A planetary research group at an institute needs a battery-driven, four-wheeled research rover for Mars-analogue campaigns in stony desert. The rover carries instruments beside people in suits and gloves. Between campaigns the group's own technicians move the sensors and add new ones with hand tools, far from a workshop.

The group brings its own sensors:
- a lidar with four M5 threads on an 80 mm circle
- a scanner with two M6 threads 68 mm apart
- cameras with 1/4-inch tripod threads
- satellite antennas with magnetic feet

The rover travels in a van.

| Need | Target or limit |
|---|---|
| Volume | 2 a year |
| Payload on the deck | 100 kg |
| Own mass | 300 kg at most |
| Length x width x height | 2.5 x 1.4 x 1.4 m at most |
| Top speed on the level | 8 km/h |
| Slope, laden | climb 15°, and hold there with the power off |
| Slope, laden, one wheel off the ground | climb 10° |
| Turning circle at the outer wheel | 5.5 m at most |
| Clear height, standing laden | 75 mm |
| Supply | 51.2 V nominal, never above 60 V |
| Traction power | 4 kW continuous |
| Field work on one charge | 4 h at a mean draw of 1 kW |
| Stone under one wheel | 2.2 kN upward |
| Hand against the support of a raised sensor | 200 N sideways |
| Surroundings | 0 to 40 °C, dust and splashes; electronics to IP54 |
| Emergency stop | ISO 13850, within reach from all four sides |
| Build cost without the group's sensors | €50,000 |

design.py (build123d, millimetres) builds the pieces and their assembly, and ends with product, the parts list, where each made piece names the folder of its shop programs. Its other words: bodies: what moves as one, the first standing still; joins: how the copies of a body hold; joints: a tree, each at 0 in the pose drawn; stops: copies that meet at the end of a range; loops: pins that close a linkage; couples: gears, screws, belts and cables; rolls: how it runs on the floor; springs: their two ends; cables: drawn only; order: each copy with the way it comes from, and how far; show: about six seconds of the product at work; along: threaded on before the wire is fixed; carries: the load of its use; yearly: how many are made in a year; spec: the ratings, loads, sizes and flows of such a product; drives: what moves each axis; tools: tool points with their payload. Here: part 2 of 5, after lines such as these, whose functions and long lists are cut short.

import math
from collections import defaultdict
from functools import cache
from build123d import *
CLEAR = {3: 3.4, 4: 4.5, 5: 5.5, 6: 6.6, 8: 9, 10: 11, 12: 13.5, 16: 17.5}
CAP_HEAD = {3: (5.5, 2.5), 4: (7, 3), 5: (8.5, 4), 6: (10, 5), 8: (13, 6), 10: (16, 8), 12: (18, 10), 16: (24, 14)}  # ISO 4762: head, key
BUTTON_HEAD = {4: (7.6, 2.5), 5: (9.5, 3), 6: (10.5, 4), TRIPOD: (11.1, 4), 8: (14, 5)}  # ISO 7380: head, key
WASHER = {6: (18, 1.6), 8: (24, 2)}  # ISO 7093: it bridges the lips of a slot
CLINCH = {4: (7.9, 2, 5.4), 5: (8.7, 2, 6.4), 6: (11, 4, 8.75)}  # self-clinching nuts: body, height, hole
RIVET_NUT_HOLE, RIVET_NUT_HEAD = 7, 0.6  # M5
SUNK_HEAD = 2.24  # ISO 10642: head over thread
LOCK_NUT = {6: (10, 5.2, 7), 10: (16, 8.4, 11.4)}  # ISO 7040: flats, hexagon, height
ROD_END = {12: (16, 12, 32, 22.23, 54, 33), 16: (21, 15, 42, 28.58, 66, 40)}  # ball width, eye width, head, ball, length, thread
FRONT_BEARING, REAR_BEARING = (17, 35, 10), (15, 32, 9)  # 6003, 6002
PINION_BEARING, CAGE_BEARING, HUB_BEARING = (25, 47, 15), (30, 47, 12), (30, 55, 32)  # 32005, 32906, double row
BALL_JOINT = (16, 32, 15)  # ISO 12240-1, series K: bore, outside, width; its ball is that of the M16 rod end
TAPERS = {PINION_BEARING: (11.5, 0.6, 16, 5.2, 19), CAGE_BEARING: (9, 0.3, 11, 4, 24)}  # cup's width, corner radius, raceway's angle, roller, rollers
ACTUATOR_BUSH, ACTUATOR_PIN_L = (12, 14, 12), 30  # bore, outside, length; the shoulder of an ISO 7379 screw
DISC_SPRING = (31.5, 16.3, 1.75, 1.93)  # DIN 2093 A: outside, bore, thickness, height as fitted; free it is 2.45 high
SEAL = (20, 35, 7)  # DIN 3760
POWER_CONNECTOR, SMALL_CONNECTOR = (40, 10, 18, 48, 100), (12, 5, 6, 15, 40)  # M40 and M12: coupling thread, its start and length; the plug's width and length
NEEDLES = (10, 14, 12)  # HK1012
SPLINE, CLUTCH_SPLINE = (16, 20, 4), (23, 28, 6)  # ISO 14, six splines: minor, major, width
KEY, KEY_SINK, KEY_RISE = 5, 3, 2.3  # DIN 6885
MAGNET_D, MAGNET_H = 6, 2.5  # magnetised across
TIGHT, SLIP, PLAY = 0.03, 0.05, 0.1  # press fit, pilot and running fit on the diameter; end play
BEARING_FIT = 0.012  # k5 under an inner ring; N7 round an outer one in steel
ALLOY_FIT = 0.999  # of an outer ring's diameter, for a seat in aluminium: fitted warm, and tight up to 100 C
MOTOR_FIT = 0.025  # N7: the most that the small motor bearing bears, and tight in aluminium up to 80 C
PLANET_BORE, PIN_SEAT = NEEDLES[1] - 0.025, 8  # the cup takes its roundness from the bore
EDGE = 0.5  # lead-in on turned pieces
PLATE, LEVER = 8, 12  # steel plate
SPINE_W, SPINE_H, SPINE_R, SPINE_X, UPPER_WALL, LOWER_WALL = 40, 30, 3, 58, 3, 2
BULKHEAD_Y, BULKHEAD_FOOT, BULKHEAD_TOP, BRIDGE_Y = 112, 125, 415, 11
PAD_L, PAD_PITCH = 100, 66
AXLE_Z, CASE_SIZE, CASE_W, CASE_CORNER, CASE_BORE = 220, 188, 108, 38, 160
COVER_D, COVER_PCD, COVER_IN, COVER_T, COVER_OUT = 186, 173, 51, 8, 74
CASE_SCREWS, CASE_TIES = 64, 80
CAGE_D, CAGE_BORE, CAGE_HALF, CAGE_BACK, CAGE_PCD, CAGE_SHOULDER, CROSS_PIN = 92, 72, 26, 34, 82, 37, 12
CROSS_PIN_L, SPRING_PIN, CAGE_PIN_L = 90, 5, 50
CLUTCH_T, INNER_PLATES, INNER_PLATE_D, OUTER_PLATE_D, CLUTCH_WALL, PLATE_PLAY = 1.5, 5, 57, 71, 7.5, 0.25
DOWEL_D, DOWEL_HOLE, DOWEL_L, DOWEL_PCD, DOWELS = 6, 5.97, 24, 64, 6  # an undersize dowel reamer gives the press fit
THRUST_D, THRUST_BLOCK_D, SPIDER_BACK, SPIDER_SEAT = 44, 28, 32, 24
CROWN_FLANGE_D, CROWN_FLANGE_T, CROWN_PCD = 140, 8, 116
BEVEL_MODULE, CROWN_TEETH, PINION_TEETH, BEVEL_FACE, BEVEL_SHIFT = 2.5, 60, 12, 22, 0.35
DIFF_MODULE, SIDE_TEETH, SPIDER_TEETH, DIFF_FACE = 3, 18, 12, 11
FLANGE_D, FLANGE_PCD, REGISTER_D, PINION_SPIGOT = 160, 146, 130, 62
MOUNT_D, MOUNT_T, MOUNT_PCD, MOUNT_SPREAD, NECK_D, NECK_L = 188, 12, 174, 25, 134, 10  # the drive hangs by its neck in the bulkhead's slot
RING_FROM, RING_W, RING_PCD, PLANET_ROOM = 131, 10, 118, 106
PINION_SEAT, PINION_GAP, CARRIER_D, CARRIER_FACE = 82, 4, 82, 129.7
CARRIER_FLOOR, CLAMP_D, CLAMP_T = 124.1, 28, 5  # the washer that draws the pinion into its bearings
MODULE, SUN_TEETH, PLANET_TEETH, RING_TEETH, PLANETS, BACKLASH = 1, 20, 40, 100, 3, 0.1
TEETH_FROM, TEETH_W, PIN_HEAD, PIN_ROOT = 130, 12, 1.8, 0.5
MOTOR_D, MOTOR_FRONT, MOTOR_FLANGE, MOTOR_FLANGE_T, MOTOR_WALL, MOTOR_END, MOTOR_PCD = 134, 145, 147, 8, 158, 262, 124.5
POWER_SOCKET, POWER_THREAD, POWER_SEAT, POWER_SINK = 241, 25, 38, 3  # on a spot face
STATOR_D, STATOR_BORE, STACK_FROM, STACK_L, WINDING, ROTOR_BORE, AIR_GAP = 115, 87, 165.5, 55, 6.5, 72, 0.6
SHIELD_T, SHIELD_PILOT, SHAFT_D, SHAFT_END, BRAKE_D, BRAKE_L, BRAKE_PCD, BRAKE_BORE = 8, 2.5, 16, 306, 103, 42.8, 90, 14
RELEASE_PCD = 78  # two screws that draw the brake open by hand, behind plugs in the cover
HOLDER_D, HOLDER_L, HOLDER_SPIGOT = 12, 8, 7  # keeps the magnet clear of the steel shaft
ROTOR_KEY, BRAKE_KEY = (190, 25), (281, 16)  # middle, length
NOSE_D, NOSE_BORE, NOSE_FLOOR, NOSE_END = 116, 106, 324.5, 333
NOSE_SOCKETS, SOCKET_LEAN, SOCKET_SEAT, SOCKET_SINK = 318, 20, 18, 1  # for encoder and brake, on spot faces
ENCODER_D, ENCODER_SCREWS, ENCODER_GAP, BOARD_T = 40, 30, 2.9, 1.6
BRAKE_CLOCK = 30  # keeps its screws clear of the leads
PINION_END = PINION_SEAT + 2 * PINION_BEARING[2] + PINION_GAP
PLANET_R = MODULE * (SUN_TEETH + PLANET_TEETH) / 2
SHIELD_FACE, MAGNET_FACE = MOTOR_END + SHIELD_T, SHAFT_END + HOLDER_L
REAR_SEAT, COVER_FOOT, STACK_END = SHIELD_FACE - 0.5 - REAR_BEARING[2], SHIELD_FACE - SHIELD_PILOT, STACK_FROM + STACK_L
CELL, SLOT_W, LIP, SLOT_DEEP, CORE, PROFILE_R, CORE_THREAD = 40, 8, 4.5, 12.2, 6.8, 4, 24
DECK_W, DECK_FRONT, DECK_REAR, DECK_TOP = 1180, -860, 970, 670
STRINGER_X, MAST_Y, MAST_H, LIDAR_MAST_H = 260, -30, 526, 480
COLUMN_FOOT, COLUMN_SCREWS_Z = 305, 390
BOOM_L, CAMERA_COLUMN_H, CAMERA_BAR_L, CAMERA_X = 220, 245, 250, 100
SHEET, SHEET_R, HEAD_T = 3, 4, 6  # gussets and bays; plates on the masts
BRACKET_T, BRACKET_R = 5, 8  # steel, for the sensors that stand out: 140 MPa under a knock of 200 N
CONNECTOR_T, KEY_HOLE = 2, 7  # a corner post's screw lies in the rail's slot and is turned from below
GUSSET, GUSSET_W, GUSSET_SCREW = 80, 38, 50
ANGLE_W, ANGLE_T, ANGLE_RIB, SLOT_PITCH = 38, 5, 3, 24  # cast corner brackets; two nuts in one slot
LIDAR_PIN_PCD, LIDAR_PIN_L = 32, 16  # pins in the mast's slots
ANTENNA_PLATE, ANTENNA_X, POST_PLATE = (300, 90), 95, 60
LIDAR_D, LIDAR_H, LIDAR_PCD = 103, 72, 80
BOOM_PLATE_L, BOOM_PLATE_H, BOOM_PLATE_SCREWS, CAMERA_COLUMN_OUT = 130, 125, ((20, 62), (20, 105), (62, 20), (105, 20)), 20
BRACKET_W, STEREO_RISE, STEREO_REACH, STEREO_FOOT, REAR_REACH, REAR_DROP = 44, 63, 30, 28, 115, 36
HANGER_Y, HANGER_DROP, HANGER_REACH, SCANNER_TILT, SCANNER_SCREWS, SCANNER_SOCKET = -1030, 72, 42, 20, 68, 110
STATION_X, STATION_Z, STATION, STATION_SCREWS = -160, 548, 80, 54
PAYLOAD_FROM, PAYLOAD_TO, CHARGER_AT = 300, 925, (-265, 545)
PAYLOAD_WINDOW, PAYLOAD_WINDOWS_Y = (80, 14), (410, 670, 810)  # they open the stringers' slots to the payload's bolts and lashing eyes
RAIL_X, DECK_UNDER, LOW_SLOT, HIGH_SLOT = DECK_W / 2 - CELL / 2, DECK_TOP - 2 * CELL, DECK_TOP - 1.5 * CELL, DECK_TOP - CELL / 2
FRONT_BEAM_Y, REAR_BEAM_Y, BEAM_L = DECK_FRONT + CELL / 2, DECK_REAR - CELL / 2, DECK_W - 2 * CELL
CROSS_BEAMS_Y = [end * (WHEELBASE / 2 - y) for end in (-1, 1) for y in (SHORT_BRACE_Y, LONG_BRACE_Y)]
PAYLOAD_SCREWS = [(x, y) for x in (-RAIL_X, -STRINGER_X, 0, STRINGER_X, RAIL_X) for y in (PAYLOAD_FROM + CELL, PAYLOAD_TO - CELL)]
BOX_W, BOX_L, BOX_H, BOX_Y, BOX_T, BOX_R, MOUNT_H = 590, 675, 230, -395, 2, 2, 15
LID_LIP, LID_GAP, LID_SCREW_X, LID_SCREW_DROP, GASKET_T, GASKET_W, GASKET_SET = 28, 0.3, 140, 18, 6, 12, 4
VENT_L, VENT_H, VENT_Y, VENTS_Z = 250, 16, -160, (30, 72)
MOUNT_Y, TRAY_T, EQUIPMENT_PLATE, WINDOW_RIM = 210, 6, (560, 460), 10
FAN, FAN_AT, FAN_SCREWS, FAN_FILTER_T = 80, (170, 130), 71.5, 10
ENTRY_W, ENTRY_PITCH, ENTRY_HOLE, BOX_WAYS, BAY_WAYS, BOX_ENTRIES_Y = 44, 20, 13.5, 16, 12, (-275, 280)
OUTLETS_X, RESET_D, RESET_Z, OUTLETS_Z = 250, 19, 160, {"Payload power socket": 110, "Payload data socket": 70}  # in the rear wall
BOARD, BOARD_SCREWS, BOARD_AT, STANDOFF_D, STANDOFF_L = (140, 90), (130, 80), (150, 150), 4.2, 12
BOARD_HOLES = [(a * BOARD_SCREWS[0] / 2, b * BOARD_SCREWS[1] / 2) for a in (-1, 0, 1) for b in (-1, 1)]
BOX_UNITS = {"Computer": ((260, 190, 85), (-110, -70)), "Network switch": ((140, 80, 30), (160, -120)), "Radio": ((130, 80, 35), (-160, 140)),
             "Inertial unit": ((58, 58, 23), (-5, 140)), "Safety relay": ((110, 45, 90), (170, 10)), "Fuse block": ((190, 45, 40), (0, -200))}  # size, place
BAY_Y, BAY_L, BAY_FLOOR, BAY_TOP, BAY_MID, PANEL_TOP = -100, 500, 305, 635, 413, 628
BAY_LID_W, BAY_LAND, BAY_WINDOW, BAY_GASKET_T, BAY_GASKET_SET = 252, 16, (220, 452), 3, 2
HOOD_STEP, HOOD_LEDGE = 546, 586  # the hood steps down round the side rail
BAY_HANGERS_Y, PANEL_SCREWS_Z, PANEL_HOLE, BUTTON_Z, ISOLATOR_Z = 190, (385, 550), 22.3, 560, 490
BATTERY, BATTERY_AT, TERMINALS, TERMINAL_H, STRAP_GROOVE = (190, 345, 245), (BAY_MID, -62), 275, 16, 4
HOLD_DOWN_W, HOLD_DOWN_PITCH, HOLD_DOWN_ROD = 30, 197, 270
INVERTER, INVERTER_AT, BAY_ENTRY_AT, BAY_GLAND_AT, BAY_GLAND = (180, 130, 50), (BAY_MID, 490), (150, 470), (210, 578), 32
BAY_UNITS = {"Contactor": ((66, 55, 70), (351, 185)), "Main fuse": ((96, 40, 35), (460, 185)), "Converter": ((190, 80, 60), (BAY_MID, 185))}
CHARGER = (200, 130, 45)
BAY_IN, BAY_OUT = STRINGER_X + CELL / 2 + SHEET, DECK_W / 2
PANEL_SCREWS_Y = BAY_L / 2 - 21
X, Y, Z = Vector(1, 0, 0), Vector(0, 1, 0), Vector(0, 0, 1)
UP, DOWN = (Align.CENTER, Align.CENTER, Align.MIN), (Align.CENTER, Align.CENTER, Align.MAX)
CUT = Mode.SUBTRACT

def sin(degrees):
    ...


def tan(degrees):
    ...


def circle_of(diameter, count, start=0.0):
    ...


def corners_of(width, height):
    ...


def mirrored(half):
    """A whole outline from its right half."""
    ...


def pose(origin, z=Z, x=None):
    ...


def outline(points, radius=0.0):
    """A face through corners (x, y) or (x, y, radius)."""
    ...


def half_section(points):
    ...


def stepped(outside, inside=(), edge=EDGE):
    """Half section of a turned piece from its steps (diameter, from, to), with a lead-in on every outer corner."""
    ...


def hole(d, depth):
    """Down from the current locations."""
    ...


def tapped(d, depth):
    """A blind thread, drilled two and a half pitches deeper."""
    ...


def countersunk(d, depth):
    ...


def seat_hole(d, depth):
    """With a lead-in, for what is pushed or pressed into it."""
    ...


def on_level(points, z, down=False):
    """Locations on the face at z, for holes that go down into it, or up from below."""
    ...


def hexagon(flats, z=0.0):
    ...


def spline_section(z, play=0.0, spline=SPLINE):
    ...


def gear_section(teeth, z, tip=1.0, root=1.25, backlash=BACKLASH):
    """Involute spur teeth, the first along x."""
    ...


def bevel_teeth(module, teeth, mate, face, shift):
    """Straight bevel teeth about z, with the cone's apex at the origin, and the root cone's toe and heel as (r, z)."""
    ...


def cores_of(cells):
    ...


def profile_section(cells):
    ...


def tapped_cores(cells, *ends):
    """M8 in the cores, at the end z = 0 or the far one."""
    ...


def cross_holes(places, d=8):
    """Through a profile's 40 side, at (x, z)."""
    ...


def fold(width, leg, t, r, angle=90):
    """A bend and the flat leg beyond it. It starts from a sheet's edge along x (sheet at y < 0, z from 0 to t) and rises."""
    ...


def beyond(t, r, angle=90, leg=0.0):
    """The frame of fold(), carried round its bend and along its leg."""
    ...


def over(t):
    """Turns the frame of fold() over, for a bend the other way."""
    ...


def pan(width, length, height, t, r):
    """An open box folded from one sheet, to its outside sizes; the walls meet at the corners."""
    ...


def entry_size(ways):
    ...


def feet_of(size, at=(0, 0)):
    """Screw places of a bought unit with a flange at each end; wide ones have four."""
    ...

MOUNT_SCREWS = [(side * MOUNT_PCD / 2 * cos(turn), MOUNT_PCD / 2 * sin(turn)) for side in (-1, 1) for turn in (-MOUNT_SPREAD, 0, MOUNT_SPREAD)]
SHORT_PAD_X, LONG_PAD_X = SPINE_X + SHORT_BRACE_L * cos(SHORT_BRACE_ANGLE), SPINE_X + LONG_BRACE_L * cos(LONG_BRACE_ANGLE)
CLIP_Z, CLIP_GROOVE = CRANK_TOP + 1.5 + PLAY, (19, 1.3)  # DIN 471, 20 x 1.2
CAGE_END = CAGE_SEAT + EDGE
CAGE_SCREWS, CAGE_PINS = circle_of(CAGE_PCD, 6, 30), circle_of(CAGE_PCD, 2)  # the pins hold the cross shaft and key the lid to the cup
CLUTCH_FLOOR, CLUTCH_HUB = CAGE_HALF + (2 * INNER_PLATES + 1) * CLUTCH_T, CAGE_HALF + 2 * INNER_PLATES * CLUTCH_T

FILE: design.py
def make_differential_lid():
    pilot, back = CAGE_HALF - 3, CAGE_BACK + CROWN_FLANGE_T
    with BuildPart() as lid:
        revolve(stepped([(CAGE_BORE - SLIP, pilot, CAGE_HALF), (CAGE_D - SLIP, CAGE_HALF, CAGE_BACK), (CROWN_FLANGE_D, CAGE_BACK, back), (CAGE_SHOULDER, back, COVER_IN), (CAGE_BEARING[0] + BEARING_FIT, COVER_IN, CAGE_END)],
                        [(62, pilot, CAGE_HALF + CLUTCH_T), (CLUTCH_SPLINE[1] + 1, CAGE_HALF + CLUTCH_T, CLUTCH_HUB + EDGE), (SPLINE[1] + PLAY, CLUTCH_HUB + EDGE, CAGE_END)]), axis=Axis.Z)
        with on_level(CAGE_SCREWS, back):
            hole(CLEAR[6], back - CAGE_HALF)
        with on_level(CAGE_PINS, back):
            hole(SPRING_PIN, back - CAGE_HALF)
        with on_level(circle_of(CROWN_PCD, 6), back):
            hole(CLEAR[8], CROWN_FLANGE_T)
    return lid.part


def make_outer_plate():  # its notches sit on the cup's dowels
    with BuildPart() as plate:
        with BuildSketch():
            Circle(OUTER_PLATE_D / 2)
            Circle(CLUTCH_SPLINE[1] / 2 + EDGE, mode=CUT)
            with PolarLocations(DOWEL_PCD / 2 + DOWEL_D, DOWELS, 30):
                SlotCenterToCenter(2 * DOWEL_D, DOWEL_D + PLATE_PLAY, mode=CUT)
        extrude(amount=CLUTCH_T)
    return plate.part


def make_inner_plate():  # splined to a side gear
    with BuildPart() as plate:
        Cylinder(INNER_PLATE_D / 2, CLUTCH_T, align=UP)
        extrude(spline_section(0, PLATE_PLAY, CLUTCH_SPLINE), amount=CLUTCH_T, mode=CUT)
    return plate.part


def make_thrust_washer():  # behind the other side gear
    with BuildPart() as washer:
        with BuildSketch():
            Circle(THRUST_D / 2)
            Circle((CLUTCH_SPLINE[1] + PLATE_PLAY) / 2, mode=CUT)
        extrude(amount=CLUTCH_T)
    return washer.part


def make_spider_seat():  # flat for the spider, round for the cup's bore
    with BuildPart() as seat:
        with BuildSketch():
            Circle(CAGE_BORE / 2)
            with Locations((0, SPIDER_BACK)):
                Rectangle(SPIDER_SEAT, CAGE_BORE, align=(Align.CENTER, Align.MIN), mode=Mode.INTERSECT)
        extrude(amount=SPIDER_SEAT / 2, both=True)
        with Locations(pose((0, CAGE_BORE / 2, 0), Y)):
            hole(CROSS_PIN + PLAY, SPIDER_SEAT)
    return seat.part


def side_gear_teeth():
    return bevel_teeth(DIFF_MODULE, SIDE_TEETH, SPIDER_TEETH, DIFF_FACE, -0.15)


SPRING_FACE = side_gear_teeth()[1][1] - DISC_SPRING[3]


def make_thrust_block():  # it rides on the cross shaft and pilots a disc spring at each end
    pilot, end = DISC_SPRING[1] - 0.3, SPRING_FACE + 1.5
    with BuildPart() as block:
        revolve(stepped([(pilot, -end, -SPRING_FACE), (THRUST_BLOCK_D, -SPRING_FACE, SPRING_FACE), (pilot, SPRING_FACE, end)]), axis=Axis.Z)
        with Locations(pose((THRUST_BLOCK_D / 2, 0, 0), X)):
            hole(CROSS_PIN + PLAY, THRUST_BLOCK_D)
    return block.part


def make_case_spacer():  # faced to the gap that the welded chassis leaves
    with BuildPart() as spacer:
        revolve(stepped([(24, 0, BULKHEAD_Y - CASE_SIZE / 2)], [(CLEAR[10], 0, BULKHEAD_Y - CASE_SIZE / 2)]), axis=Axis.Z)
    return spacer.part


# ======== Reducer and motor: z counts from the axle toward the nose

PINION_SCREW_SEAT, PINION_SCREW_BORE = CASE_SIZE / 2 + 13, 14
NECK_END, RING_SCREWS = BULKHEAD_Y + NECK_L, circle_of(RING_PCD, 6, 30)


def make_pinion_housing():  # it also holds the ring gear and centres the motor
    outside, width, mount = PINION_BEARING[1] * ALLOY_FIT, PINION_BEARING[2], BULKHEAD_Y - MOUNT_T
    with BuildPart() as housing:
        revolve(stepped([(PINION_SPIGOT - SLIP, PINION_SEAT, CASE_SIZE / 2), (CASE_W, CASE_SIZE / 2, mount), (MOUNT_D, mount, BULKHEAD_Y), (FLANGE_D, BULKHEAD_Y, MOTOR_FLANGE)],
                        [(outside, PINION_SEAT, PINION_SEAT + width), (41, PINION_SEAT + width, PINION_END - width), (outside, PINION_END - width, PINION_END),
                         (PLANET_ROOM, PINION_END, RING_FROM), (REGISTER_D + SLIP, RING_FROM, MOTOR_FLANGE)]), axis=Axis.Z)
        revolve(stepped([(MOUNT_D, BULKHEAD_Y, NECK_END)], [(NECK_D, BULKHEAD_Y, NECK_END)], 0), axis=Axis.Z, mode=CUT)
        with on_level(corners_of(CASE_SCREWS, CASE_SCREWS), PINION_END):
            hole(PINION_SCREW_BORE, PINION_END - PINION_SCREW_SEAT)
            hole(CLEAR[8], PINION_END - CASE_SIZE / 2)
        with on_level(MOUNT_SCREWS, BULKHEAD_Y):
            hole(6, MOUNT_T)
        with on_level(RING_SCREWS, RING_FROM):
            tapped(5, 12)
        with on_level(circle_of(FLANGE_PCD, 6), MOTOR_FLANGE):
            tapped(6, 14)
    return housing.part


def make_bearing_spacer():  # faced to leave the taper rollers 0.03 of end play
    with BuildPart() as spacer:
        revolve(stepped([(30, 0, PINION_GAP)], [(PINION_BEARING[0] + 0.2, 0, PINION_GAP)]), axis=Axis.Z)
    return spacer.part


CARRIER_BACK = PINION_END + 2


def make_planet_carrier():
    with BuildPart() as carrier:
        revolve(stepped([(32, PINION_END, CARRIER_BACK), (CARRIER_D, CARRIER_BACK, CARRIER_FACE)],
                        [(SPLINE[0] + SLIP, PINION_END, CARRIER_FLOOR), (CLAMP_D + 1, CARRIER_FLOOR, CARRIER_FACE)]), axis=Axis.Z)
        extrude(spline_section(PINION_END, SLIP), amount=CARRIER_FLOOR - PINION_END, mode=CUT)
        with on_level(circle_of(2 * PLANET_R, PLANETS), CARRIER_FACE):
            seat_hole(PIN_SEAT, CARRIER_FACE - CARRIER_BACK)
    return carrier.part


def make_clamp_washer():
    with BuildPart() as washer:
        revolve(stepped([(CLAMP_D, 0, CLAMP_T)]), axis=Axis.Z)
        with on_level([(0, 0)], CLAMP_T):
            countersunk(8, CLAMP_T)
    return washer.part


def make_planet():
    with BuildPart() as planet:
        extrude(gear_section(PLANET_TEETH, 0), amount=TEETH_W)
        with on_level([(0, 0)], TEETH_W):
            seat_hole(PLANET_BORE, TEETH_W)
    return planet.part


PIN_NECK = TEETH_FROM + TEETH_W + PIN_ROOT + PLAY


def make_planet_pin():  # pressed home to its shoulder, it leaves the planet its end play
    with BuildPart() as pin:
        revolve(stepped([(PIN_SEAT + TIGHT, CARRIER_BACK + 0.5, CARRIER_FACE), (NEEDLES[0], CARRIER_FACE, PIN_NECK), (17, PIN_NECK, PIN_NECK + PIN_HEAD)], edge=0.25), axis=Axis.Z)
        chamfer(pin.edges().filter_by(GeomType.CIRCLE).filter_by_position(Axis.Z, PIN_NECK, PIN_NECK).sort_by(SortBy.RADIUS)[0], PIN_ROOT)
    return pin.part


FRONT_SEAT, POWER_FACE, SOCKET_FACE = MOTOR_FRONT + FRONT_BEARING[2], MOTOR_D / 2 - POWER_SINK, NOSE_D / 2 - SOCKET_SINK
MOTOR_SCREWS = circle_of(MOTOR_PCD, 4, 45)
ON_POWER_SEAT = pose((0, POWER_FACE, POWER_SOCKET), Y)
ON_ENCODER_SEAT, ON_BRAKE_SEAT = (Rot(0, 0, lean) * pose((0, SOCKET_FACE, NOSE_SOCKETS), Y) for lean in (SOCKET_LEAN, -SOCKET_LEAN))


def make_motor_housing():
    with BuildPart() as housing:
        revolve(stepped([(REGISTER_D, MOTOR_FRONT, MOTOR_FLANGE), (FLANGE_D, MOTOR_FLANGE, MOTOR_FLANGE + MOTOR_FLANGE_T), (MOTOR_D, MOTOR_FLANGE + MOTOR_FLANGE_T, MOTOR_END)],
                        [(FRONT_BEARING[1] - MOTOR_FIT, MOTOR_FRONT, FRONT_SEAT), (29, FRONT_SEAT, MOTOR_WALL), (STATOR_D - 4, MOTOR_WALL, STACK_FROM), (STATOR_D + SLIP, STACK_FROM, MOTOR_END)]), axis=Axis.Z)
        with on_level(circle_of(FLANGE_PCD, 6), MOTOR_FLANGE + MOTOR_FLANGE_T):
            hole(CLEAR[6], MOTOR_FLANGE_T)
        with on_level(MOTOR_SCREWS, MOTOR_END):
            tapped(4, 12)
        with Locations(ON_POWER_SEAT):
            Cylinder(POWER_SEAT / 2, POWER_SINK, align=UP, mode=CUT)
            hole(POWER_THREAD, 12)  # M25 x 1.5
    return housing.part


SHAFT_STEPS = [(FRONT_BEARING[0] + BEARING_FIT, MOTOR_FRONT - 2, FRONT_SEAT - EDGE), (SHAFT_D, FRONT_SEAT - EDGE, REAR_SEAT - EDGE),
               (REAR_BEARING[0] + BEARING_FIT, REAR_SEAT - EDGE, SHIELD_FACE), (BRAKE_BORE - 0.02, SHIELD_FACE, SHAFT_END)]


def make_motor_shaft():  # the sun gear is cut on its end, and each part passes freely over the steps behind its own
    with BuildPart() as shaft:
        extrude(gear_section(SUN_TEETH, TEETH_FROM), amount=MOTOR_FRONT - TEETH_FROM, dir=Z)
        revolve(stepped(SHAFT_STEPS, edge=0.2), axis=Axis.Z)
        for (z, length), seat in ((ROTOR_KEY, SHAFT_D), (BRAKE_KEY, BRAKE_BORE)):
            with BuildSketch(Plane((seat / 2 - KEY_SINK, 0, z), x_dir=Z, z_dir=X)):
                SlotOverall(length, KEY)
            extrude(amount=KEY, mode=CUT)
        with on_level([(0, 0)], SHAFT_END):
            hole(MAGNET_D + SLIP, HOLDER_SPIGOT + 1)
    return shaft.part


def make_magnet_holder():
    with BuildPart() as holder:
        revolve(stepped([(MAGNET_D, -HOLDER_SPIGOT, 0), (HOLDER_D, 0, HOLDER_L)]), axis=Axis.Z)
        with on_level([(0, 0)], HOLDER_L):
            hole(MAGNET_D + SLIP, MAGNET_H)
    return holder.part


def make_rotor_hub():
    d = SHAFT_D + SLIP
    with BuildPart() as hub:
        revolve(stepped([(22.5, FRONT_SEAT, STACK_FROM - 3), (ROTOR_BORE + 4, STACK_FROM - 3, STACK_FROM), (ROTOR_BORE - SLIP, STACK_FROM, STACK_END)], [(d, FRONT_SEAT, STACK_END)]), axis=Axis.Z)
        with Locations((0, 0, FRONT_SEAT)):
            Box(d / 2 + KEY_RISE, KEY, STACK_END - FRONT_SEAT, align=(Align.MIN, Align.CENTER, Align.MIN), mode=CUT)
    return hub.part


def make_rotor_spacer():  # between the hub and the rear bearing
    with BuildPart() as spacer:
        revolve(stepped([(20, STACK_END, REAR_SEAT)], [(SHAFT_D + PLAY, STACK_END, REAR_SEAT)], 0.3), axis=Axis.Z)
    return spacer.part


def make_end_shield():  # the brake disc runs on its face, and its pilot centres the cover with the encoder
    inner = REAR_SEAT - 2.5
    with BuildPart() as shield:
        revolve(stepped([(44, inner, MOTOR_END - SHIELD_PILOT), (STATOR_D, MOTOR_END - SHIELD_PILOT, MOTOR_END), (MOTOR_D, MOTOR_END, COVER_FOOT), (NOSE_BORE - SLIP, COVER_FOOT, SHIELD_FACE)],
                        [(27, inner, REAR_SEAT), (REAR_BEARING[1] - BEARING_FIT, REAR_SEAT, SHIELD_FACE)]), axis=Axis.Z)
        with on_level(MOTOR_SCREWS, COVER_FOOT):
            hole(CLEAR[4], SHIELD_T)
        with on_level(circle_of(BRAKE_PCD, 3, BRAKE_CLOCK), SHIELD_FACE):
            hole(5, SHIELD_T + SHIELD_PILOT)
    return shield.part


NOSE_FLANGE = 4


def make_brake_cover():
    with BuildPart() as cover:
        revolve(stepped([(MOTOR_D, COVER_FOOT, COVER_FOOT + NOSE_FLANGE), (NOSE_D, COVER_FOOT + NOSE_FLANGE, NOSE_END)], [(NOSE_BORE, COVER_FOOT, NOSE_FLOOR), (0, NOSE_FLOOR, NOSE_END)]), axis=Axis.Z)
        with on_level(MOTOR_SCREWS, COVER_FOOT + NOSE_FLANGE):
            hole(CLEAR[4], NOSE_FLANGE)
        with on_level(circle_of(ENCODER_SCREWS, 2), NOSE_FLOOR, down=True):
            tapped(3, 5.5)
        with on_level(circle_of(RELEASE_PCD, 2), NOSE_END):
            hole(12, NOSE_END - NOSE_FLOOR)  # M12 x 1.5
        with Locations(ON_ENCODER_SEAT, ON_BRAKE_SEAT):
            Cylinder(SOCKET_SEAT / 2, SOCKET_SINK, align=UP, mode=CUT)
            hole(12, 8)  # M12 x 1.5
    return cover.part


# ======== Deck and masts: profiles run along z; on the wide ones x is up

def make_side_rail():
    with BuildPart() as rail:
        extrude(profile_section(2), amount=DECK_REAR - DECK_FRONT)
        cross_holes([(x, y - DECK_FRONT) for x, _ in cores_of(2) for y in (FRONT_BEAM_Y, REAR_BEAM_Y)])
        cross_holes([(-CELL / 2, y - DECK_FRONT) for y in CROSS_BEAMS_Y])
        with Locations(*[pose((CELL, 0, y - DECK_FRONT), X) for y in (FRONT_BEAM_Y, REAR_BEAM_Y)]):
            hole(KEY_HOLE, 2 * CELL)
    return rail.part


def make_front_beam():
    with BuildPart() as beam:
        extrude(profile_section(2), amount=BEAM_L)
        tapped_cores(2, 0, BEAM_L)
        cross_holes([(CELL / 2, BEAM_L / 2 + x) for x in (-STRINGER_X, 0, STRINGER_X)])
        with Locations(*[pose((CELL, 0, BEAM_L / 2 + x), X) for x, _ in cores_of(2)]):
            hole(CLEAR[8], 2 * CELL)
    return beam.part


def make_rear_beam():
    with BuildPart() as beam:
        extrude(profile_section(2), amount=BEAM_L)
        tapped_cores(2, 0, BEAM_L)
        cross_holes([(CELL / 2, BEAM_L / 2 + x) for x in (-STRINGER_X, STRINGER_X)])
        with Locations(pose((CELL, 0, BEAM_L / 2), X)):
            hole(CLEAR[8], 2 * CELL)
    return beam.part


def cross_beam(pad_x):
    with BuildPart() as beam:
        extrude(profile_section(1), amount=BEAM_L)
        tapped_cores(1, 0, BEAM_L)
        cross_holes([(0, BEAM_L / 2 + side * pad_x + x) for side in (-1, 1) for x, _ in circle_of(PAD_PITCH, 2)])
        cross_holes([(0, BEAM_L / 2)], 6)
    return beam.part


def make_axle_beam():
    return cross_beam(SHORT_PAD_X)


def make_brace_beam():
    return cross_beam(LONG_PAD_X)


STRINGER_L, MAST_BEAM_L, COLUMN_L = DECK_REAR - DECK_FRONT - 2 * CELL, 2 * STRINGER_X - CELL, DECK_UNDER - COLUMN_FOOT


def make_stringer():
    with BuildPart() as beam:
        extrude(profile_section(1), amount=STRINGER_L)
        tapped_cores(1, 0, STRINGER_L)
        cross_holes([(0, MAST_Y - DECK_FRONT - CELL)])
    return beam.part


MIDDLE_STRINGER_L = DECK_REAR - CELL - PAYLOAD_FROM


def make_middle_stringer():  # under the payload
    with BuildPart() as beam:
        extrude(profile_section(1), amount=MIDDLE_STRINGER_L)
    return beam.part


def make_mast_beam():
    with BuildPart() as beam:
        extrude(profile_section(1), amount=MAST_BEAM_L)
        tapped_cores(1, 0, MAST_BEAM_L)
        cross_holes([(0, MAST_BEAM_L / 2)])
    return beam.part


def make_post():
    with BuildPart() as post:
        extrude(profile_section(1), amount=MAST_H)
        tapped_cores(1, 0, MAST_H)
    return post.part


def make_lidar_mast():
    with BuildPart() as mast:
        extrude(profile_section(1), amount=LIDAR_MAST_H)
        tapped_cores(1, 0, LIDAR_MAST_H)
    return mast.part


def make_nose_column():
    with BuildPart() as column:
        extrude(profile_section(2), amount=COLUMN_L)
        tapped_cores(2, COLUMN_L)
        cross_holes([(x, COLUMN_SCREWS_Z - COLUMN_FOOT) for x, _ in cores_of(2)])
    return column.part


def make_boom():
    with BuildPart() as boom:
        extrude(profile_section(1), amount=BOOM_L)
        tapped_cores(1, 0)
    return boom.part


def make_camera_column():
    with BuildPart() as column:
        extrude(profile_section(1), amount=CAMERA_COLUMN_H)
    return column.part


def make_camera_bar():
    with BuildPart() as bar:
        extrude(profile_section(1), amount=CAMERA_BAR_L)
        cross_holes([(0, CAMERA_BAR_L / 2 + side * CAMERA_X) for side in (-1, 1)], 6)
        with Locations(pose((CELL / 2, 0, CAMERA_BAR_L / 2), X)):
            hole(CLEAR[6], CELL)
    return bar.part


BEND, BRACKET_BEND = SHEET + SHEET_R, BRACKET_T + BRACKET_R
FOOT_L, FOOT_SCREWS, REAR_SCREWS_Z = STEREO_FOOT + SLOT_PITCH + 12, [(0, -STEREO_FOOT), (0, -STEREO_FOOT - SLOT_PITCH)], (REAR_DROP, REAR_DROP + SLOT_PITCH)


def make_gusset():  # the corner that it braces is the z axis
    with BuildPart() as gusset:
        extrude(outline([(BEND, BEND), (GUSSET, BEND), (GUSSET, BEND + 3), (BEND + 3, GUSSET), (BEND, GUSSET)]), amount=SHEET)
        middle, width = (GUSSET + BEND + 3) / 2, GUSSET - BEND - 3
        with Locations(Pos(middle, BEND) * Rot(0, 0, 180), Pos(BEND, middle) * Rot(0, 0, 90)):
            add(fold(width, GUSSET_W - BEND, SHEET, SHEET_R))
        with Locations(pose((GUSSET_SCREW, SHEET, GUSSET_W / 2), Y), pose((SHEET, GUSSET_SCREW, GUSSET_W / 2), X)):
            hole(CLEAR[6], SHEET)
    return gusset.part


def make_boom_plate():
    with BuildPart() as plate:
        with BuildSketch():
            add(outline([(2, CELL + 2), (CELL + 2, CELL + 2, 2), (CELL + 2, 0), (BOOM_PLATE_L, 0), (BOOM_PLATE_L, CELL), (CELL, BOOM_PLATE_H), (2, BOOM_PLATE_H)], 5))
            with Locations(*BOOM_PLATE_SCREWS):
                Circle(CLEAR[6] / 2, mode=CUT)
        extrude(amount=SHEET)
    return plate.part


def make_post_plate():  # steel, for the antenna's magnet
    with BuildPart() as plate:
        with BuildSketch():
            RectangleRounded(POST_PLATE, POST_PLATE, 8)
        extrude(amount=PLATE)
        with on_level([(0, 0)], PLATE):
            countersunk(8, PLATE)
    return plate.part


def make_lidar_plate():
    with BuildPart() as plate:
        Cylinder(LIDAR_D / 2 - 2, PLATE, align=UP)
        with on_level([(0, 0)], PLATE):
            countersunk(8, PLATE)
        with on_level(circle_of(LIDAR_PCD, 4), PLATE):
            hole(CLEAR[5], PLATE)
        with on_level(circle_of(LIDAR_PIN_PCD, 2), PLATE):
            hole(SLOT_W, PLATE)
    return plate.part


def make_antenna_plate():
    with BuildPart() as plate:
        with BuildSketch():
            RectangleRounded(*ANTENNA_PLATE, 10)
            Circle(CLEAR[8] / 2, mode=CUT)
            with Locations(*circle_of(2 * ANTENNA_X, 2)):
                Circle(5, mode=CUT)  # the leads
        extrude(amount=HEAD_T)
    return plate.part


def make_stereo_bracket():  # its foot lies on the boom; the web's outer face is y = 0
    with BuildPart() as bracket:
        first = Pos(0, -BRACKET_BEND)
        with Locations(first):
            Box(BRACKET_W, FOOT_L - BRACKET_BEND, BRACKET_T, align=(Align.CENTER, Align.MAX, Align.MIN))
            add(fold(BRACKET_W, STEREO_RISE - 2 * BRACKET_BEND, BRACKET_T, BRACKET_R))
        with Locations(first * beyond(BRACKET_T, BRACKET_R, leg=STEREO_RISE - 2 * BRACKET_BEND) * over(BRACKET_T)):
            add(fold(BRACKET_W, STEREO_REACH + 12 - BRACKET_R, BRACKET_T, BRACKET_R))
        with Locations(*[(x, y, BRACKET_T) for x, y in FOOT_SCREWS], (0, STEREO_REACH, STEREO_RISE)):
            hole(CLEAR[6], BRACKET_T)
    return bracket.part


def make_rear_bracket():  # the camera stands on z = 0, the mast's face is y = 0
    with BuildPart() as bracket:
        with Locations((0, BRACKET_BEND, 0)):
            Box(BRACKET_W, REAR_REACH + 14 - BRACKET_BEND, BRACKET_T, align=(Align.CENTER, Align.MIN, Align.MIN))
        with Locations(Pos(0, BRACKET_BEND) * Rot(0, 0, 180)):
            add(fold(BRACKET_W, REAR_SCREWS_Z[1] + 12 - BRACKET_BEND, BRACKET_T, BRACKET_R))
        with Locations(pose((0, REAR_REACH, BRACKET_T)), *[pose((0, BRACKET_T, z), Y) for z in REAR_SCREWS_Z]):
            hole(CLEAR[6], BRACKET_T)
    return bracket.part


HANGER_FOOT = Pos(0, -BRACKET_BEND) * beyond(BRACKET_T, BRACKET_R, leg=HANGER_DROP - 2 * BRACKET_BEND) * over(BRACKET_T)
HANGER_SEAT = HANGER_FOOT * beyond(BRACKET_T, BRACKET_R, 90 - SCANNER_TILT, HANGER_REACH)


def make_scanner_hanger():  # upside down: z = 0 lies under the boom
    with BuildPart() as hanger:
        with Locations((0, -BRACKET_BEND, 0)):
            Box(BRACKET_W, FOOT_L - BRACKET_BEND, BRACKET_T, align=(Align.CENTER, Align.MAX, Align.MIN))
            add(fold(BRACKET_W, HANGER_DROP - 2 * BRACKET_BEND, BRACKET_T, BRACKET_R))
        with Locations(HANGER_FOOT):
            add(fold(BRACKET_W, HANGER_REACH, BRACKET_T, BRACKET_R, 90 - SCANNER_TILT))
        with BuildSketch(Plane(HANGER_SEAT)):
            RectangleRounded(SCANNER_SCREWS + 22, 40, 8)
            with Locations(*circle_of(SCANNER_SCREWS, 2)):
                Circle(CLEAR[6] / 2, mode=CUT)
        extrude(amount=BRACKET_T)
        with on_level(FOOT_SCREWS, BRACKET_T):
            hole(CLEAR[6], BRACKET_T)
    return hanger.part


def make_station_plate():  # about the stop button
    top = LOW_SLOT - STATION_Z
    with BuildPart() as plate:
        with BuildSketch():
            add(outline(mirrored([(STATION / 2, -STATION / 2), (STATION / 2, top + 12)]), 6))
            with Locations(*[(x, top) for x, _ in circle_of(STATION_SCREWS, 2)]):
                Circle(CLEAR[6] / 2, mode=CUT)
            with Locations(*[(x, -STATION / 4) for x, _ in circle_of(STATION_SCREWS, 2)]):
                Circle(CLEAR[4] / 2, mode=CUT)
        extrude(amount=SHEET)
    return plate.part


def make_payload_plate():
    with BuildPart() as plate:
        with BuildSketch():
            add(outline(mirrored([(DECK_W / 2 - 5, PAYLOAD_FROM), (DECK_W / 2 - 5, PAYLOAD_TO)]), 10))
            with Locations(*PAYLOAD_SCREWS):
                Circle(CLEAR[6] / 2, mode=CUT)
            with Locations(*[(x, y) for x in (-STRINGER_X, 0, STRINGER_X) for y in PAYLOAD_WINDOWS_Y]):
                SlotOverall(*PAYLOAD_WINDOW, rotation=90, mode=CUT)
        extrude(amount=SHEET)
        with on_level(feet_of(CHARGER, CHARGER_AT), SHEET):
            hole(CLINCH[4][2], SHEET)
    return plate.part


# ======== Electronics box

BOX_WALL_H = BOX_H - BOX_T - GASKET_SET
LID_W, LID_L = BOX_W + 2 * (BOX_T + LID_GAP), BOX_L + 2 * (BOX_T + LID_GAP)
MOUNTS = corners_of(2 * STRINGER_X, 2 * MOUNT_Y)


def make_box_tub():
    with BuildPart() as tub:
        add(pan(BOX_W, BOX_L, BOX_WALL_H, BOX_T, BOX_R))
        with BuildSketch(Plane.YZ):
            with Locations(*[(VENT_Y, z) for z in VENTS_Z]):
                SlotOverall(VENT_L, VENT_H)
        extrude(amount=BOX_W, both=True, mode=CUT)
        with BuildSketch():
            with Locations(*[(0, y) for y in BOX_ENTRIES_Y]):
                RectangleRounded(*entry_size(BOX_WAYS), 8)
            with Locations(*MOUNTS):
                Circle(CLEAR[6] / 2)
        extrude(amount=BOX_T, mode=CUT)
        with BuildSketch(Plane.XZ.offset(-BOX_L / 2)):  # the fan's outlet, the reset button and the payload's sockets
            with Locations(FAN_AT):
                with GridLocations(0, 9, 1, 7):
                    SlotOverall(56, 6)
                with Locations(*corners_of(FAN_SCREWS, FAN_SCREWS)):
                    Circle(CLEAR[4] / 2)
            for z, d in ((RESET_Z, RESET_D), *[(z, 12) for z in OUTLETS_Z.values()]):
                with Locations((OUTLETS_X, z)):
                    Circle(d / 2 + PLAY)
        extrude(amount=BOX_T, mode=CUT)
        with Locations(*[pose((x * LID_SCREW_X, y * BOX_L / 2, BOX_H - LID_SCREW_DROP), Y * y) for x in (-1, 1) for y in (-1, 1)]):
            hole(CLINCH[5][2], BOX_T)
    return tub.part


def make_box_lid():  # upside down
    with BuildPart() as lid:
        add(pan(LID_W, LID_L, LID_LIP, BOX_T, BOX_R))
        with Locations(*[pose((x * LID_SCREW_X, y * LID_L / 2, LID_SCREW_DROP), Y * y) for x in (-1, 1) for y in (-1, 1)]):
            hole(CLEAR[5], BOX_T)
    return lid.part


def make_lid_gasket():
    with BuildPart() as gasket:
        with BuildSketch():
            RectangleRounded(BOX_W - 1, BOX_L - 1, 2)
            RectangleRounded(BOX_W - 2 * GASKET_W, BOX_L - 2 * GASKET_W, 4, mode=CUT)
        extrude(amount=GASKET_T)
    return gasket.part

STANDOFFS = [(BOARD_AT[0] + x, BOARD_AT[1] + y) for x, y in BOARD_HOLES]


def make_equipment_plate():
    with BuildPart() as plate:
        with BuildSketch():
            RectangleRounded(*EQUIPMENT_PLATE, 10)
            for (length, width, _), at in BOX_UNITS.values():
                if width > 6 * WINDOW_RIM:
                    with Locations(at):
                        RectangleRounded(length - 2 * WINDOW_RIM, width - 2 * WINDOW_RIM, 10, mode=CUT)
        extrude(amount=TRAY_T)
        for places, d in ((MOUNTS, CLEAR[6]), (STANDOFFS, STANDOFF_D), ([foot for unit in BOX_UNITS.values() for foot in feet_of(*unit)], 4)):
            with on_level(places, TRAY_T):
                hole(d, TRAY_T)
    return plate.part


def make_controller_board():
    with BuildPart() as board:
        with BuildSketch():
            Rectangle(*BOARD)
            with Locations(*BOARD_HOLES):
                Circle(1.6, mode=CUT)
        extrude(amount=BOARD_T)
    return board.part


# ======== Side bays: x as in the rover, z from the underside of the floor

HOLD_DOWN_RODS = [(BATTERY_AT[0] + x, BATTERY_AT[1]) for x, _ in circle_of(HOLD_DOWN_PITCH, 2)]
PANEL_SCREWS = [(side * PANEL_SCREWS_Y, z) for side in (-1, 1) for z in PANEL_SCREWS_Z]
BAY_FEET = sorted({foot for unit in BAY_UNITS.values() for foot in feet_of(*unit)})  # one pattern serves both bays
HOOD_BEND, HOOD_WALL = BOX_T + BOX_R, BAY_OUT - BOX_T
BAY_LID_SCREWS = [(x * (BAY_LID_W - BAY_LAND) / 2, y * (BAY_L + BAY_WINDOW[1]) / 12) for x, y in (*corners_of(2, 2), *corners_of(2, 6), (0, -3), (0, 3))]


def make_bay_tray():  # its end walls follow the underside of the hood
    middle, width = (BAY_IN + HOOD_WALL) / 2, HOOD_WALL - BAY_IN
    step, ledge, top = HOOD_STEP - BOX_T, HOOD_LEDGE - BOX_T - BAY_FLOOR, BAY_TOP - BOX_T - BAY_FLOOR
    wall = outline([(BAY_IN, BEND), (HOOD_WALL, BEND), (HOOD_WALL, ledge, BOX_R), (step, ledge, HOOD_BEND), (step, top, BOX_R), (BAY_IN, top)])
    with BuildPart() as tray:
        with Locations((middle, 0, 0)):
            Box(width, BAY_L - 2 * BEND, SHEET, align=UP)
        for side in (-1, 1):
            with Locations(pose((middle, side * (BAY_L / 2 - BEND), 0), Z, X * side)):
                add(fold(width, SHEET, SHEET, SHEET_R))
            extrude(Plane.XZ.offset(side * BAY_L / 2) * wall, amount=SHEET, dir=Y * side)
        with Locations(*[pose((x, BAY_L / 2, z - BAY_FLOOR), Y) for x, z in feet_of(INVERTER, INVERTER_AT)]):
            hole(CLINCH[4][2], SHEET)
        with on_level(BAY_FEET, SHEET):
            hole(CLINCH[4][2], SHEET)
        with on_level(HOLD_DOWN_RODS, SHEET):
            hole(CLINCH[6][2], SHEET)
    return tray.part


def make_bay_hood():  # upside down, with y as the rover's x: the lid's rim, the step round the side rail, and the outer wall
    rim = HOOD_STEP - HOOD_BEND
    legs = (BAY_TOP - HOOD_LEDGE + BOX_T - 2 * HOOD_BEND, BAY_OUT - HOOD_STEP + BOX_T - 2 * HOOD_BEND, HOOD_LEDGE - BAY_FLOOR - HOOD_BEND)
    with BuildPart() as hood:
        edge = Pos(0, rim)
        with Locations(edge):
            Box(BAY_L, rim - BAY_IN, BOX_T, align=(Align.CENTER, Align.MAX, Align.MIN))
        for leg in legs:
            with Locations(edge):
                add(fold(BAY_L, leg, BOX_T, BOX_R))
            edge *= beyond(BOX_T, BOX_R, leg=leg) * over(BOX_T)
        with BuildSketch():
            with Locations((0, BAY_MID)):
                RectangleRounded(*BAY_WINDOW, 4, rotation=90)
                with Locations(*[(y, x) for x, y in BAY_LID_SCREWS]):
                    Circle(CLINCH[5][2] / 2)
        extrude(amount=BOX_T, mode=CUT)
        for places, d in (([(0, BUTTON_Z), (0, ISOLATOR_Z)], PANEL_HOLE), (PANEL_SCREWS, CLINCH[5][2])):
            with Locations(*[pose((y, BAY_OUT, BAY_TOP - z), Y) for y, z in places]):
                hole(d, BOX_T)
    return hood.part


def make_bay_wall():  # y is the height above the floor
    ear = HIGH_SLOT + 16
    with BuildPart() as wall:
        with BuildSketch():
            add(outline(mirrored([(BAY_L / 2, BAY_FLOOR, 2), (BAY_L / 2, ear, 6), (BAY_HANGERS_Y - 40, ear, 6), (BAY_HANGERS_Y - 60, HIGH_SLOT - 14, 6)])))
            with Locations(*[(side * BAY_HANGERS_Y, HIGH_SLOT) for side in (-1, 1)]):
                Circle(CLEAR[6] / 2, mode=CUT)
            with Locations(BAY_ENTRY_AT):
                RectangleRounded(*entry_size(BAY_WAYS), 8, rotation=90, mode=CUT)
            with Locations(BAY_GLAND_AT):
                Circle(BAY_GLAND / 2 + PLAY, mode=CUT)
        extrude(amount=SHEET)
    return wall.part


def make_side_panel():  # y is the height above the floor
    with BuildPart() as panel:
        with BuildSketch():
            add(outline(mirrored([(BAY_L / 2, BAY_FLOOR), (BAY_L / 2, PANEL_TOP)]), 4))
            for places, d in (([(side * BAY_HANGERS_Y, LOW_SLOT) for side in (-1, 1)], CLEAR[6]), ([(0, BUTTON_Z), (0, ISOLATOR_Z)], PANEL_HOLE), (PANEL_SCREWS, CLEAR[5])):
                with Locations(*places):
                    Circle(d / 2, mode=CUT)
        extrude(amount=BOX_T)
    return panel.part


def bay_lid_outline():
    with BuildSketch() as face:
        RectangleRounded(BAY_LID_W, BAY_L, 6)
        with Locations(*BAY_LID_SCREWS):
            Circle(CLEAR[5] / 2, mode=CUT)
    return face.sketch


def make_bay_lid():
    with BuildPart() as lid:
        extrude(bay_lid_outline(), amount=BOX_T)
    return lid.part


def make_bay_gasket():
    with BuildPart() as gasket:
        with BuildSketch():
            add(bay_lid_outline())
            RectangleRounded(*BAY_WINDOW, 4, mode=CUT)
        extrude(amount=BAY_GASKET_T)
    return gasket.part


def make_hold_down():
    with BuildPart() as bar:
        with BuildSketch():
            RectangleRounded(HOLD_DOWN_PITCH + 20, HOLD_DOWN_W, 5)
            with Locations(*circle_of(HOLD_DOWN_PITCH, 2)):
                Circle(CLEAR[6] / 2, mode=CUT)
        extrude(amount=HEAD_T)
    return bar.part


# ======== Bought: fasteners, bearings and seals

def shank(d, length):
    return half_section([(0, 0), (0, -length), (d / 2 - 0.5, -length), (d / 2, 0.5 - length), (d / 2, 0)])


def make_cap_screw(d, length):
    head, key = CAP_HEAD[d]
    with BuildPart() as screw:
        revolve(shank(d, length), axis=Axis.Z)
        revolve(half_section([(0, 0), (head / 2, 0), (head / 2, 0.9 * d), (head / 2 - 0.1 * d, d), (0, d)]), axis=Axis.Z)
        extrude(hexagon(key, d), amount=-0.55 * d, mode=CUT)
    return screw.part


def make_button_screw(d, length):
    (head, key), high = BUTTON_HEAD[d], 0.55 * d
    with BuildPart() as screw:
        revolve(shank(d, length), axis=Axis.Z)
        with BuildSketch(Plane.XZ):
            with BuildLine():
                Polyline((0.35 * d + 0.2, high), (0, high), (0, 0), (head / 2, 0), (head / 2, 0.15 * high))
                RadiusArc((head / 2, 0.15 * high), (0.35 * d + 0.2, high), -0.6 * head)
            make_face()
        revolve(axis=Axis.Z)
        extrude(hexagon(key, high), amount=-0.6 * high, mode=CUT)
    return screw.part


def make_washer_screw(d, length):  # z = 0 is under the washer
    outside, thick = WASHER[d]
    with BuildPart() as screw:
        Cylinder(outside / 2, thick, align=UP)
        with Locations((0, 0, thick)):
            add(make_button_screw(d, length))
    return screw.part


def make_slot_connector():  # z = 0 bears under the lips
    with BuildPart() as connector:
        Box(24, 18, CONNECTOR_T, align=UP)
        with Locations((0, 0, CONNECTOR_T)):
            add(make_button_screw(8, 25))
    return connector.part


def make_sunk_screw(d, length):
    with BuildPart() as screw:
        revolve(shank(d, length), axis=Axis.Z)
        Cone(d / 2, SUNK_HEAD * d / 2, (SUNK_HEAD - 1) * d / 2, align=DOWN)
        extrude(hexagon(0.6 * d), amount=-0.4 * d, mode=CUT)
    return screw.part


def make_flanged_screw(d, length):
    with BuildPart() as screw:
        add(make_button_screw(d, length))
        Cylinder(1.15 * d, 0.2 * d, align=UP)
    return screw.part


def make_flange_bolt():  # DIN 6921, M8 x 20
    with BuildPart() as bolt:
        revolve(shank(8, 20), axis=Axis.Z)
        revolve(half_section([(0, 0), (9, 0), (9, 1.2), (6.5, 2.5), (0, 2.5)]), axis=Axis.Z)
        extrude(hexagon(13), amount=8.1)
    return bolt.part


def make_shoulder_screw():  # ISO 7379, with a thread of M10
    neck, tip = -ACTUATOR_PIN_L - 3, -ACTUATOR_PIN_L - 16
    with BuildPart() as screw:
        revolve(stepped([(10, tip, neck), (7.9, neck, -ACTUATOR_PIN_L), (ACTUATOR_BUSH[0], -ACTUATOR_PIN_L, 0), (18, 0, 8)], edge=0.3), axis=Axis.Z)
        extrude(hexagon(6, 8), amount=-4.5, mode=CUT)
    return screw.part


def make_dowel():  # ISO 8734; the end at z = 0 goes in first
    with BuildPart() as dowel:
        revolve(stepped([(DOWEL_D, 0, DOWEL_L)]), axis=Axis.Z)
    return dowel.part


def make_disc_spring():  # as fitted; its bore's edge lies on z = 0
    outside, bore, t, high = DISC_SPRING
    with BuildPart() as spring:
        revolve(half_section([(bore / 2, 0), (outside / 2, high - t), (outside / 2, high), (bore / 2, t)]), axis=Axis.Z)
    return spring.part


def make_thumb_screw():  # M5 x 8
    with BuildPart() as screw:
        revolve(shank(5, 8), axis=Axis.Z)
        revolve(stepped([(10, 0, 5), (20, 5, 10)]), axis=Axis.Z)
    return screw.part


def make_tapping_screw():  # 2.9 x 6.5
    with BuildPart() as screw:
        revolve(half_section([(0, -6.5), (0.3, -6.5), (1.45, -4.2), (1.45, 0), (2.75, 0), (2.75, 1.3), (1.7, 2.2), (0, 2.2)]), axis=Axis.Z)
    return screw.part


def make_lock_nut(d):
    flats, body, high = LOCK_NUT[d]
    with BuildPart() as nut:
        extrude(hexagon(flats), amount=body)
        Cylinder(0.46 * flats, high, align=UP)
        Cylinder(d / 2, high, align=UP, mode=CUT)
    return nut.part


def make_thin_nut(d, flats, high):
    with BuildPart() as nut:
        extrude(hexagon(flats), amount=high)
        Cylinder(d / 2, high, align=UP, mode=CUT)
    return nut.part


def make_flange_nut(d, flats, flange):
    with BuildPart() as nut:
        extrude(hexagon(flats), amount=d)
        revolve(half_section([(0, 0), (flange / 2, 0), (flange / 2, 0.15 * d), (flats / 2, 0.3 * d), (0, 0.3 * d)]), axis=Axis.Z)
        Cylinder(d / 2, d, align=UP, mode=CUT)
    return nut.part


def make_slot_nut():  # slot 8, M6; z = 0 bears under the lips
    with BuildPart() as nut:
        extrude(Plane.YZ.offset(-8) * outline(mirrored([(4.35, -6.4), (6.75, -4), (6.75, 0), (3.9, 0), (3.9, 1.2)])), amount=22, dir=X)
        with Locations((11.5, 0, LIP - SLOT_DEEP + 1.75)):
            Sphere(1.75)
        Cylinder(3, 20, mode=CUT)
    return nut.part


def make_sleeve(outside, bore, length, z=0.0):
    with BuildPart() as sleeve:
        revolve(stepped([(outside, z, z + length)], [(bore, z, z + length)], 0), axis=Axis.Z)
    return sleeve.part


def make_rivet_nut():  # M5, as set in the spine's wall
    fold = -LOWER_WALL - 1.3
    with BuildPart() as nut:
        revolve(stepped([(6.9, -9.8, fold), (9.4, fold, -LOWER_WALL), (RIVET_NUT_HOLE, -LOWER_WALL, 0), (7.9, 0, RIVET_NUT_HEAD)], [(5, -9.8, fold), (5.6, fold, RIVET_NUT_HEAD)], 0), axis=Axis.Z)
    return nut.part


def make_clinch_nut(d):
    outside, high, neck = CLINCH[d]
    with BuildPart() as nut:
        revolve(stepped([(neck, -0.9, 0), (outside, 0, high)], [(d, -0.9, high)], 0), axis=Axis.Z)
    return nut.part


def make_blind_clinch_nut(d):  # closed, so that its screw lets no water in
    outside, high, neck = CLINCH[d]
    with BuildPart() as nut:
        revolve(stepped([(neck, -0.9, 0), (outside, 0, high), (neck, high, 10.3)], [(d, -0.9, 8.5), (0, 8.5, 10.3)], 0), axis=Axis.Z)
    return nut.part


def roller_cone(bearing):
    """A taper roller's lean from the axis, the height at which all cones meet, and the way from there to the roller's middle."""
    (bore, outside, width), (_, _, angle, roller, _) = bearing, TAPERS[bearing]
    pitch = (bore + outside) / 2
    lean = angle / (1 + roller / pitch)
    return lean, 0.47 * width - pitch / 2 / tan(lean), pitch / 2 / sin(lean)


def make_bearing_cup(bearing):  # its back is at z = 0
    (width, corner, angle, _, _), apex = TAPERS[bearing], roller_cone(bearing)[1]
    with BuildPart() as ring:
        Cylinder(bearing[1] / 2, width, align=UP)
        fillet(ring.edges().filter_by(GeomType.CIRCLE).sort_by(Axis.Z)[0], corner)
        Cone(0.04 - apex * tan(angle), 0.04 + (width - apex) * tan(angle), width, align=UP, mode=CUT)
    return ring.part


def make_bearing_cone(bearing):  # with its rollers and cage
    (bore, outside, width), (_, corner, angle, roller, rollers), (lean, apex, reach) = bearing, TAPERS[bearing], roller_cone(bearing)
    taper, long, low, high = angle - lean, 0.68 * width, 0.13 * width, 0.81 * width
    r_low, r_high = ((z - apex) * tan(lean - taper) + 0.05 for z in (low, high))
    cage, flare, strip, rib = (bore + outside) / 4 + 0.2 * roller, 0.41 * width * tan(lean), 0.12 * roller, 0.35 * roller
    with BuildPart() as ring:
        with Locations((0, 0, (low + high) / 2)):
            Cone(cage - flare, cage + flare, 0.82 * width)
            Cone(cage - flare - strip, cage + flare - strip, 0.82 * width, mode=CUT)
        with Locations(*[Rot(0, 0, 360 * k / rollers) * Pos(0, 0, apex) * Rot(0, lean, 0) * Pos(0, 0, reach) for k in range(rollers)]):
            Cone((reach - long / 2) * tan(taper), (reach + long / 2) * tan(taper), long)
        revolve(half_section([(bore / 2, 0), (r_low + strip, 0), (r_low + strip, low), (r_low, low), (r_high, high), (r_high + rib, high), (r_high + rib, width), (bore / 2, width)]), axis=Axis.Z)
        fillet(ring.edges().filter_by(GeomType.CIRCLE).group_by(Axis.Z)[-1].sort_by(SortBy.RADIUS)[0], corner)
    return ring.part


def make_inner_ring(bearing):
    bore, outside, width = bearing
    with BuildPart() as ring:
        revolve(stepped([(bore + 0.32 * (outside - bore), 0, width)], [(bore, 0, width)], 0.3), axis=Axis.Z)
    return ring.part


def make_outer_ring(bearing):
    bore, outside, width = bearing
    with BuildPart() as ring:
        revolve(stepped([(outside, 0, width)], [(bore + 0.32 * (outside - bore) + 0.5, 0, width)], 0.3), axis=Axis.Z)
    return ring.part


def make_bush(bush):  # z = 0 is the flange's underside
    bore, outside, length, flange = bush
    wall = (outside - bore) / 2
    with BuildPart() as sleeve:
        revolve(stepped([(outside, wall - length, 0), (flange, 0, wall)], [(bore + SLIP, wall - length, wall)], 0.3), axis=Axis.Z)
    return sleeve.part


def make_shaft_seal():  # z = 0 is the air side
    r, out, w = SEAL[0] / 2, SEAL[1] / 2, SEAL[2]
    with BuildPart() as seal:
        revolve(half_section([(r, 0.3), (r + 1.5, 0), (out, 0), (out, w), (out - 2, w), (out - 2, 2), (r + 2.2, 2), (r + 2.6, w - 0.5), (r + 1.5, w - 0.4), (r, 5), (r + 1.4, 2), (r, 0.8)]), axis=Axis.Z)
    return seal.part


def make_key(length):
    with BuildPart() as key:
        with BuildSketch():
            SlotOverall(length, KEY)
        extrude(amount=KEY)
    return key.part


def make_circlip():  # DIN 471, 20 x 1.2
    with BuildPart() as clip:
        with BuildSketch():
            with Locations((0, 0.3)):
                Circle(11.8)
            with Locations((-3.6, -11), (3.6, -11)):
                Circle(2.4)
                Circle(1, mode=CUT)
            Circle(CLIP_GROOVE[0] / 2, mode=CUT)
            Rectangle(2.6, 20, align=(Align.CENTER, Align.MAX), mode=CUT)
        extrude(amount=1.2)
    return clip.part


def make_rod_end(d):  # the bore lies along y, the stud points to -z
    _, width, head, ball, length, thread = ROD_END[d]
    with BuildPart() as body:
        Cylinder(head / 2, width, rotation=(90, 0, 0))
        fillet(body.edges().filter_by(GeomType.CIRCLE), 0.15 * width)
        revolve(half_section([(0, -(ball + head) / 4), (0.58 * d, -(ball + head) / 4), (0.56 * d, -head / 2 - 2), (d / 2, thread - length), (d / 2, 1 - length), (d / 2 - 1, -length), (0, -length)]), axis=Axis.Z)
        with Locations(*[pose((0, side * width / 2, 0), Y * side) for side in (-1, 1)]):
            hole(0.7 * ball + 0.3 * head, 0.05 * width)
        Sphere(ball / 2 + 0.03, mode=CUT)
    return body.part


def make_rod_end_ball(d):
    width, _, _, ball, *_ = ROD_END[d]
    with BuildPart() as body:
        Sphere(ball / 2)
        Box(ball, width, ball, mode=Mode.INTERSECT)
        Cylinder(d / 2, width, rotation=(90, 0, 0), mode=CUT)
    return body.part


def make_ball_joint_ring():
    _, outside, width = BALL_JOINT
    with BuildPart() as ring:
        revolve(stepped([(outside, -width / 2, width / 2)]), axis=Axis.Z)
        Sphere(ROD_END[16][3] / 2 + 0.03, mode=CUT)
    return ring.part


def make_socket(connector, stem, reach, flats):  # it seals on z = 0; contacts and keyway are left out
    coupling, start, length, *_ = connector
    with BuildPart() as socket:
        revolve(stepped([(stem, -reach, 0), (flats, 0, start - 1), (coupling, start - 1, start + length)]), axis=Axis.Z)
        extrude(hexagon(flats), amount=start - 2)
    return socket.part


def make_plug(connector):  # about its socket's seat
    coupling, start, length, width, long = connector
    nut, grip, end = start + length + 6, start + 0.8 * long, start + long
    with BuildPart() as plug:
        revolve(stepped([(width, start, nut), (0.9 * width, nut, grip), (0.7 * width, grip, end)], [(coupling, start, start + length + 1), (0, start + length + 1, end)]), axis=Axis.Z)
    return plug.part


def make_socket_cap():  # about its socket's seat
    coupling, start, length, width, _ = SMALL_CONNECTOR
    with BuildPart() as cap:
        revolve(stepped([(width, start, start + length + 3)], [(coupling, start, start + length + 1), (0, start + length + 1, start + length + 3)]), axis=Axis.Z)
    return cap.part


def make_blanking_plug():  # M12 x 1.5
    with BuildPart() as plug:
        revolve(stepped([(12, -6, 0), (16, 0, 3)]), axis=Axis.Z)
        extrude(hexagon(6, 3), amount=-4, mode=CUT)
    return plug.part


def make_gland(thread, flats, high, reach, bore):
    with BuildPart() as gland:
        revolve(stepped([(thread, -reach, 0), (flats - 1, 0, high)], edge=1), axis=Axis.Z)
        for z in (0.5, 0.3 * high):
            extrude(hexagon(flats, z), amount=0.23 * high)
        Cylinder(bore / 2, 3 * high, mode=CUT)
    return gland.part


def make_breather():
    with BuildPart() as plug:
        revolve(stepped([(12, -10, 0), (17, 0, 10)]), axis=Axis.Z)
        extrude(hexagon(17, 1), amount=5)
    return plug.part


# ======== Bought: gears, motor and brake

def make_ring_gear():  # a stock internal gear
    with BuildPart() as ring:
        revolve(stepped([(REGISTER_D, RING_FROM, RING_FROM + RING_W)]), axis=Axis.Z)
        extrude(gear_section(RING_TEETH, RING_FROM, tip=1.25, root=0.85, backlash=-BACKLASH).rotate(Axis.Z, 180 / RING_TEETH), amount=RING_W, dir=Z, mode=CUT)
        with on_level(RING_SCREWS, RING_FROM + RING_W):
            hole(CLEAR[5], RING_W)
    return ring.part


def make_crown_wheel():
    teeth, toe, heel = bevel_teeth(BEVEL_MODULE, CROWN_TEETH, PINION_TEETH, BEVEL_FACE, -BEVEL_SHIFT)
    with BuildPart() as wheel:
        revolve(half_section([(CAGE_D / 2, toe[1] + 3), (toe[0] - 0.5, toe[1] + 3), toe, heel, (heel[0] - 1, CAGE_BACK), (CAGE_D / 2, CAGE_BACK)]), axis=Axis.Z)
        add([tooth.rotate(Axis.Z, 180 / CROWN_TEETH) for tooth in teeth])
        with on_level(circle_of(CROWN_PCD, 6), CAGE_BACK):
            hole(8, 10)
    return wheel.part


PINION_TIP = CARRIER_FLOOR - 0.5
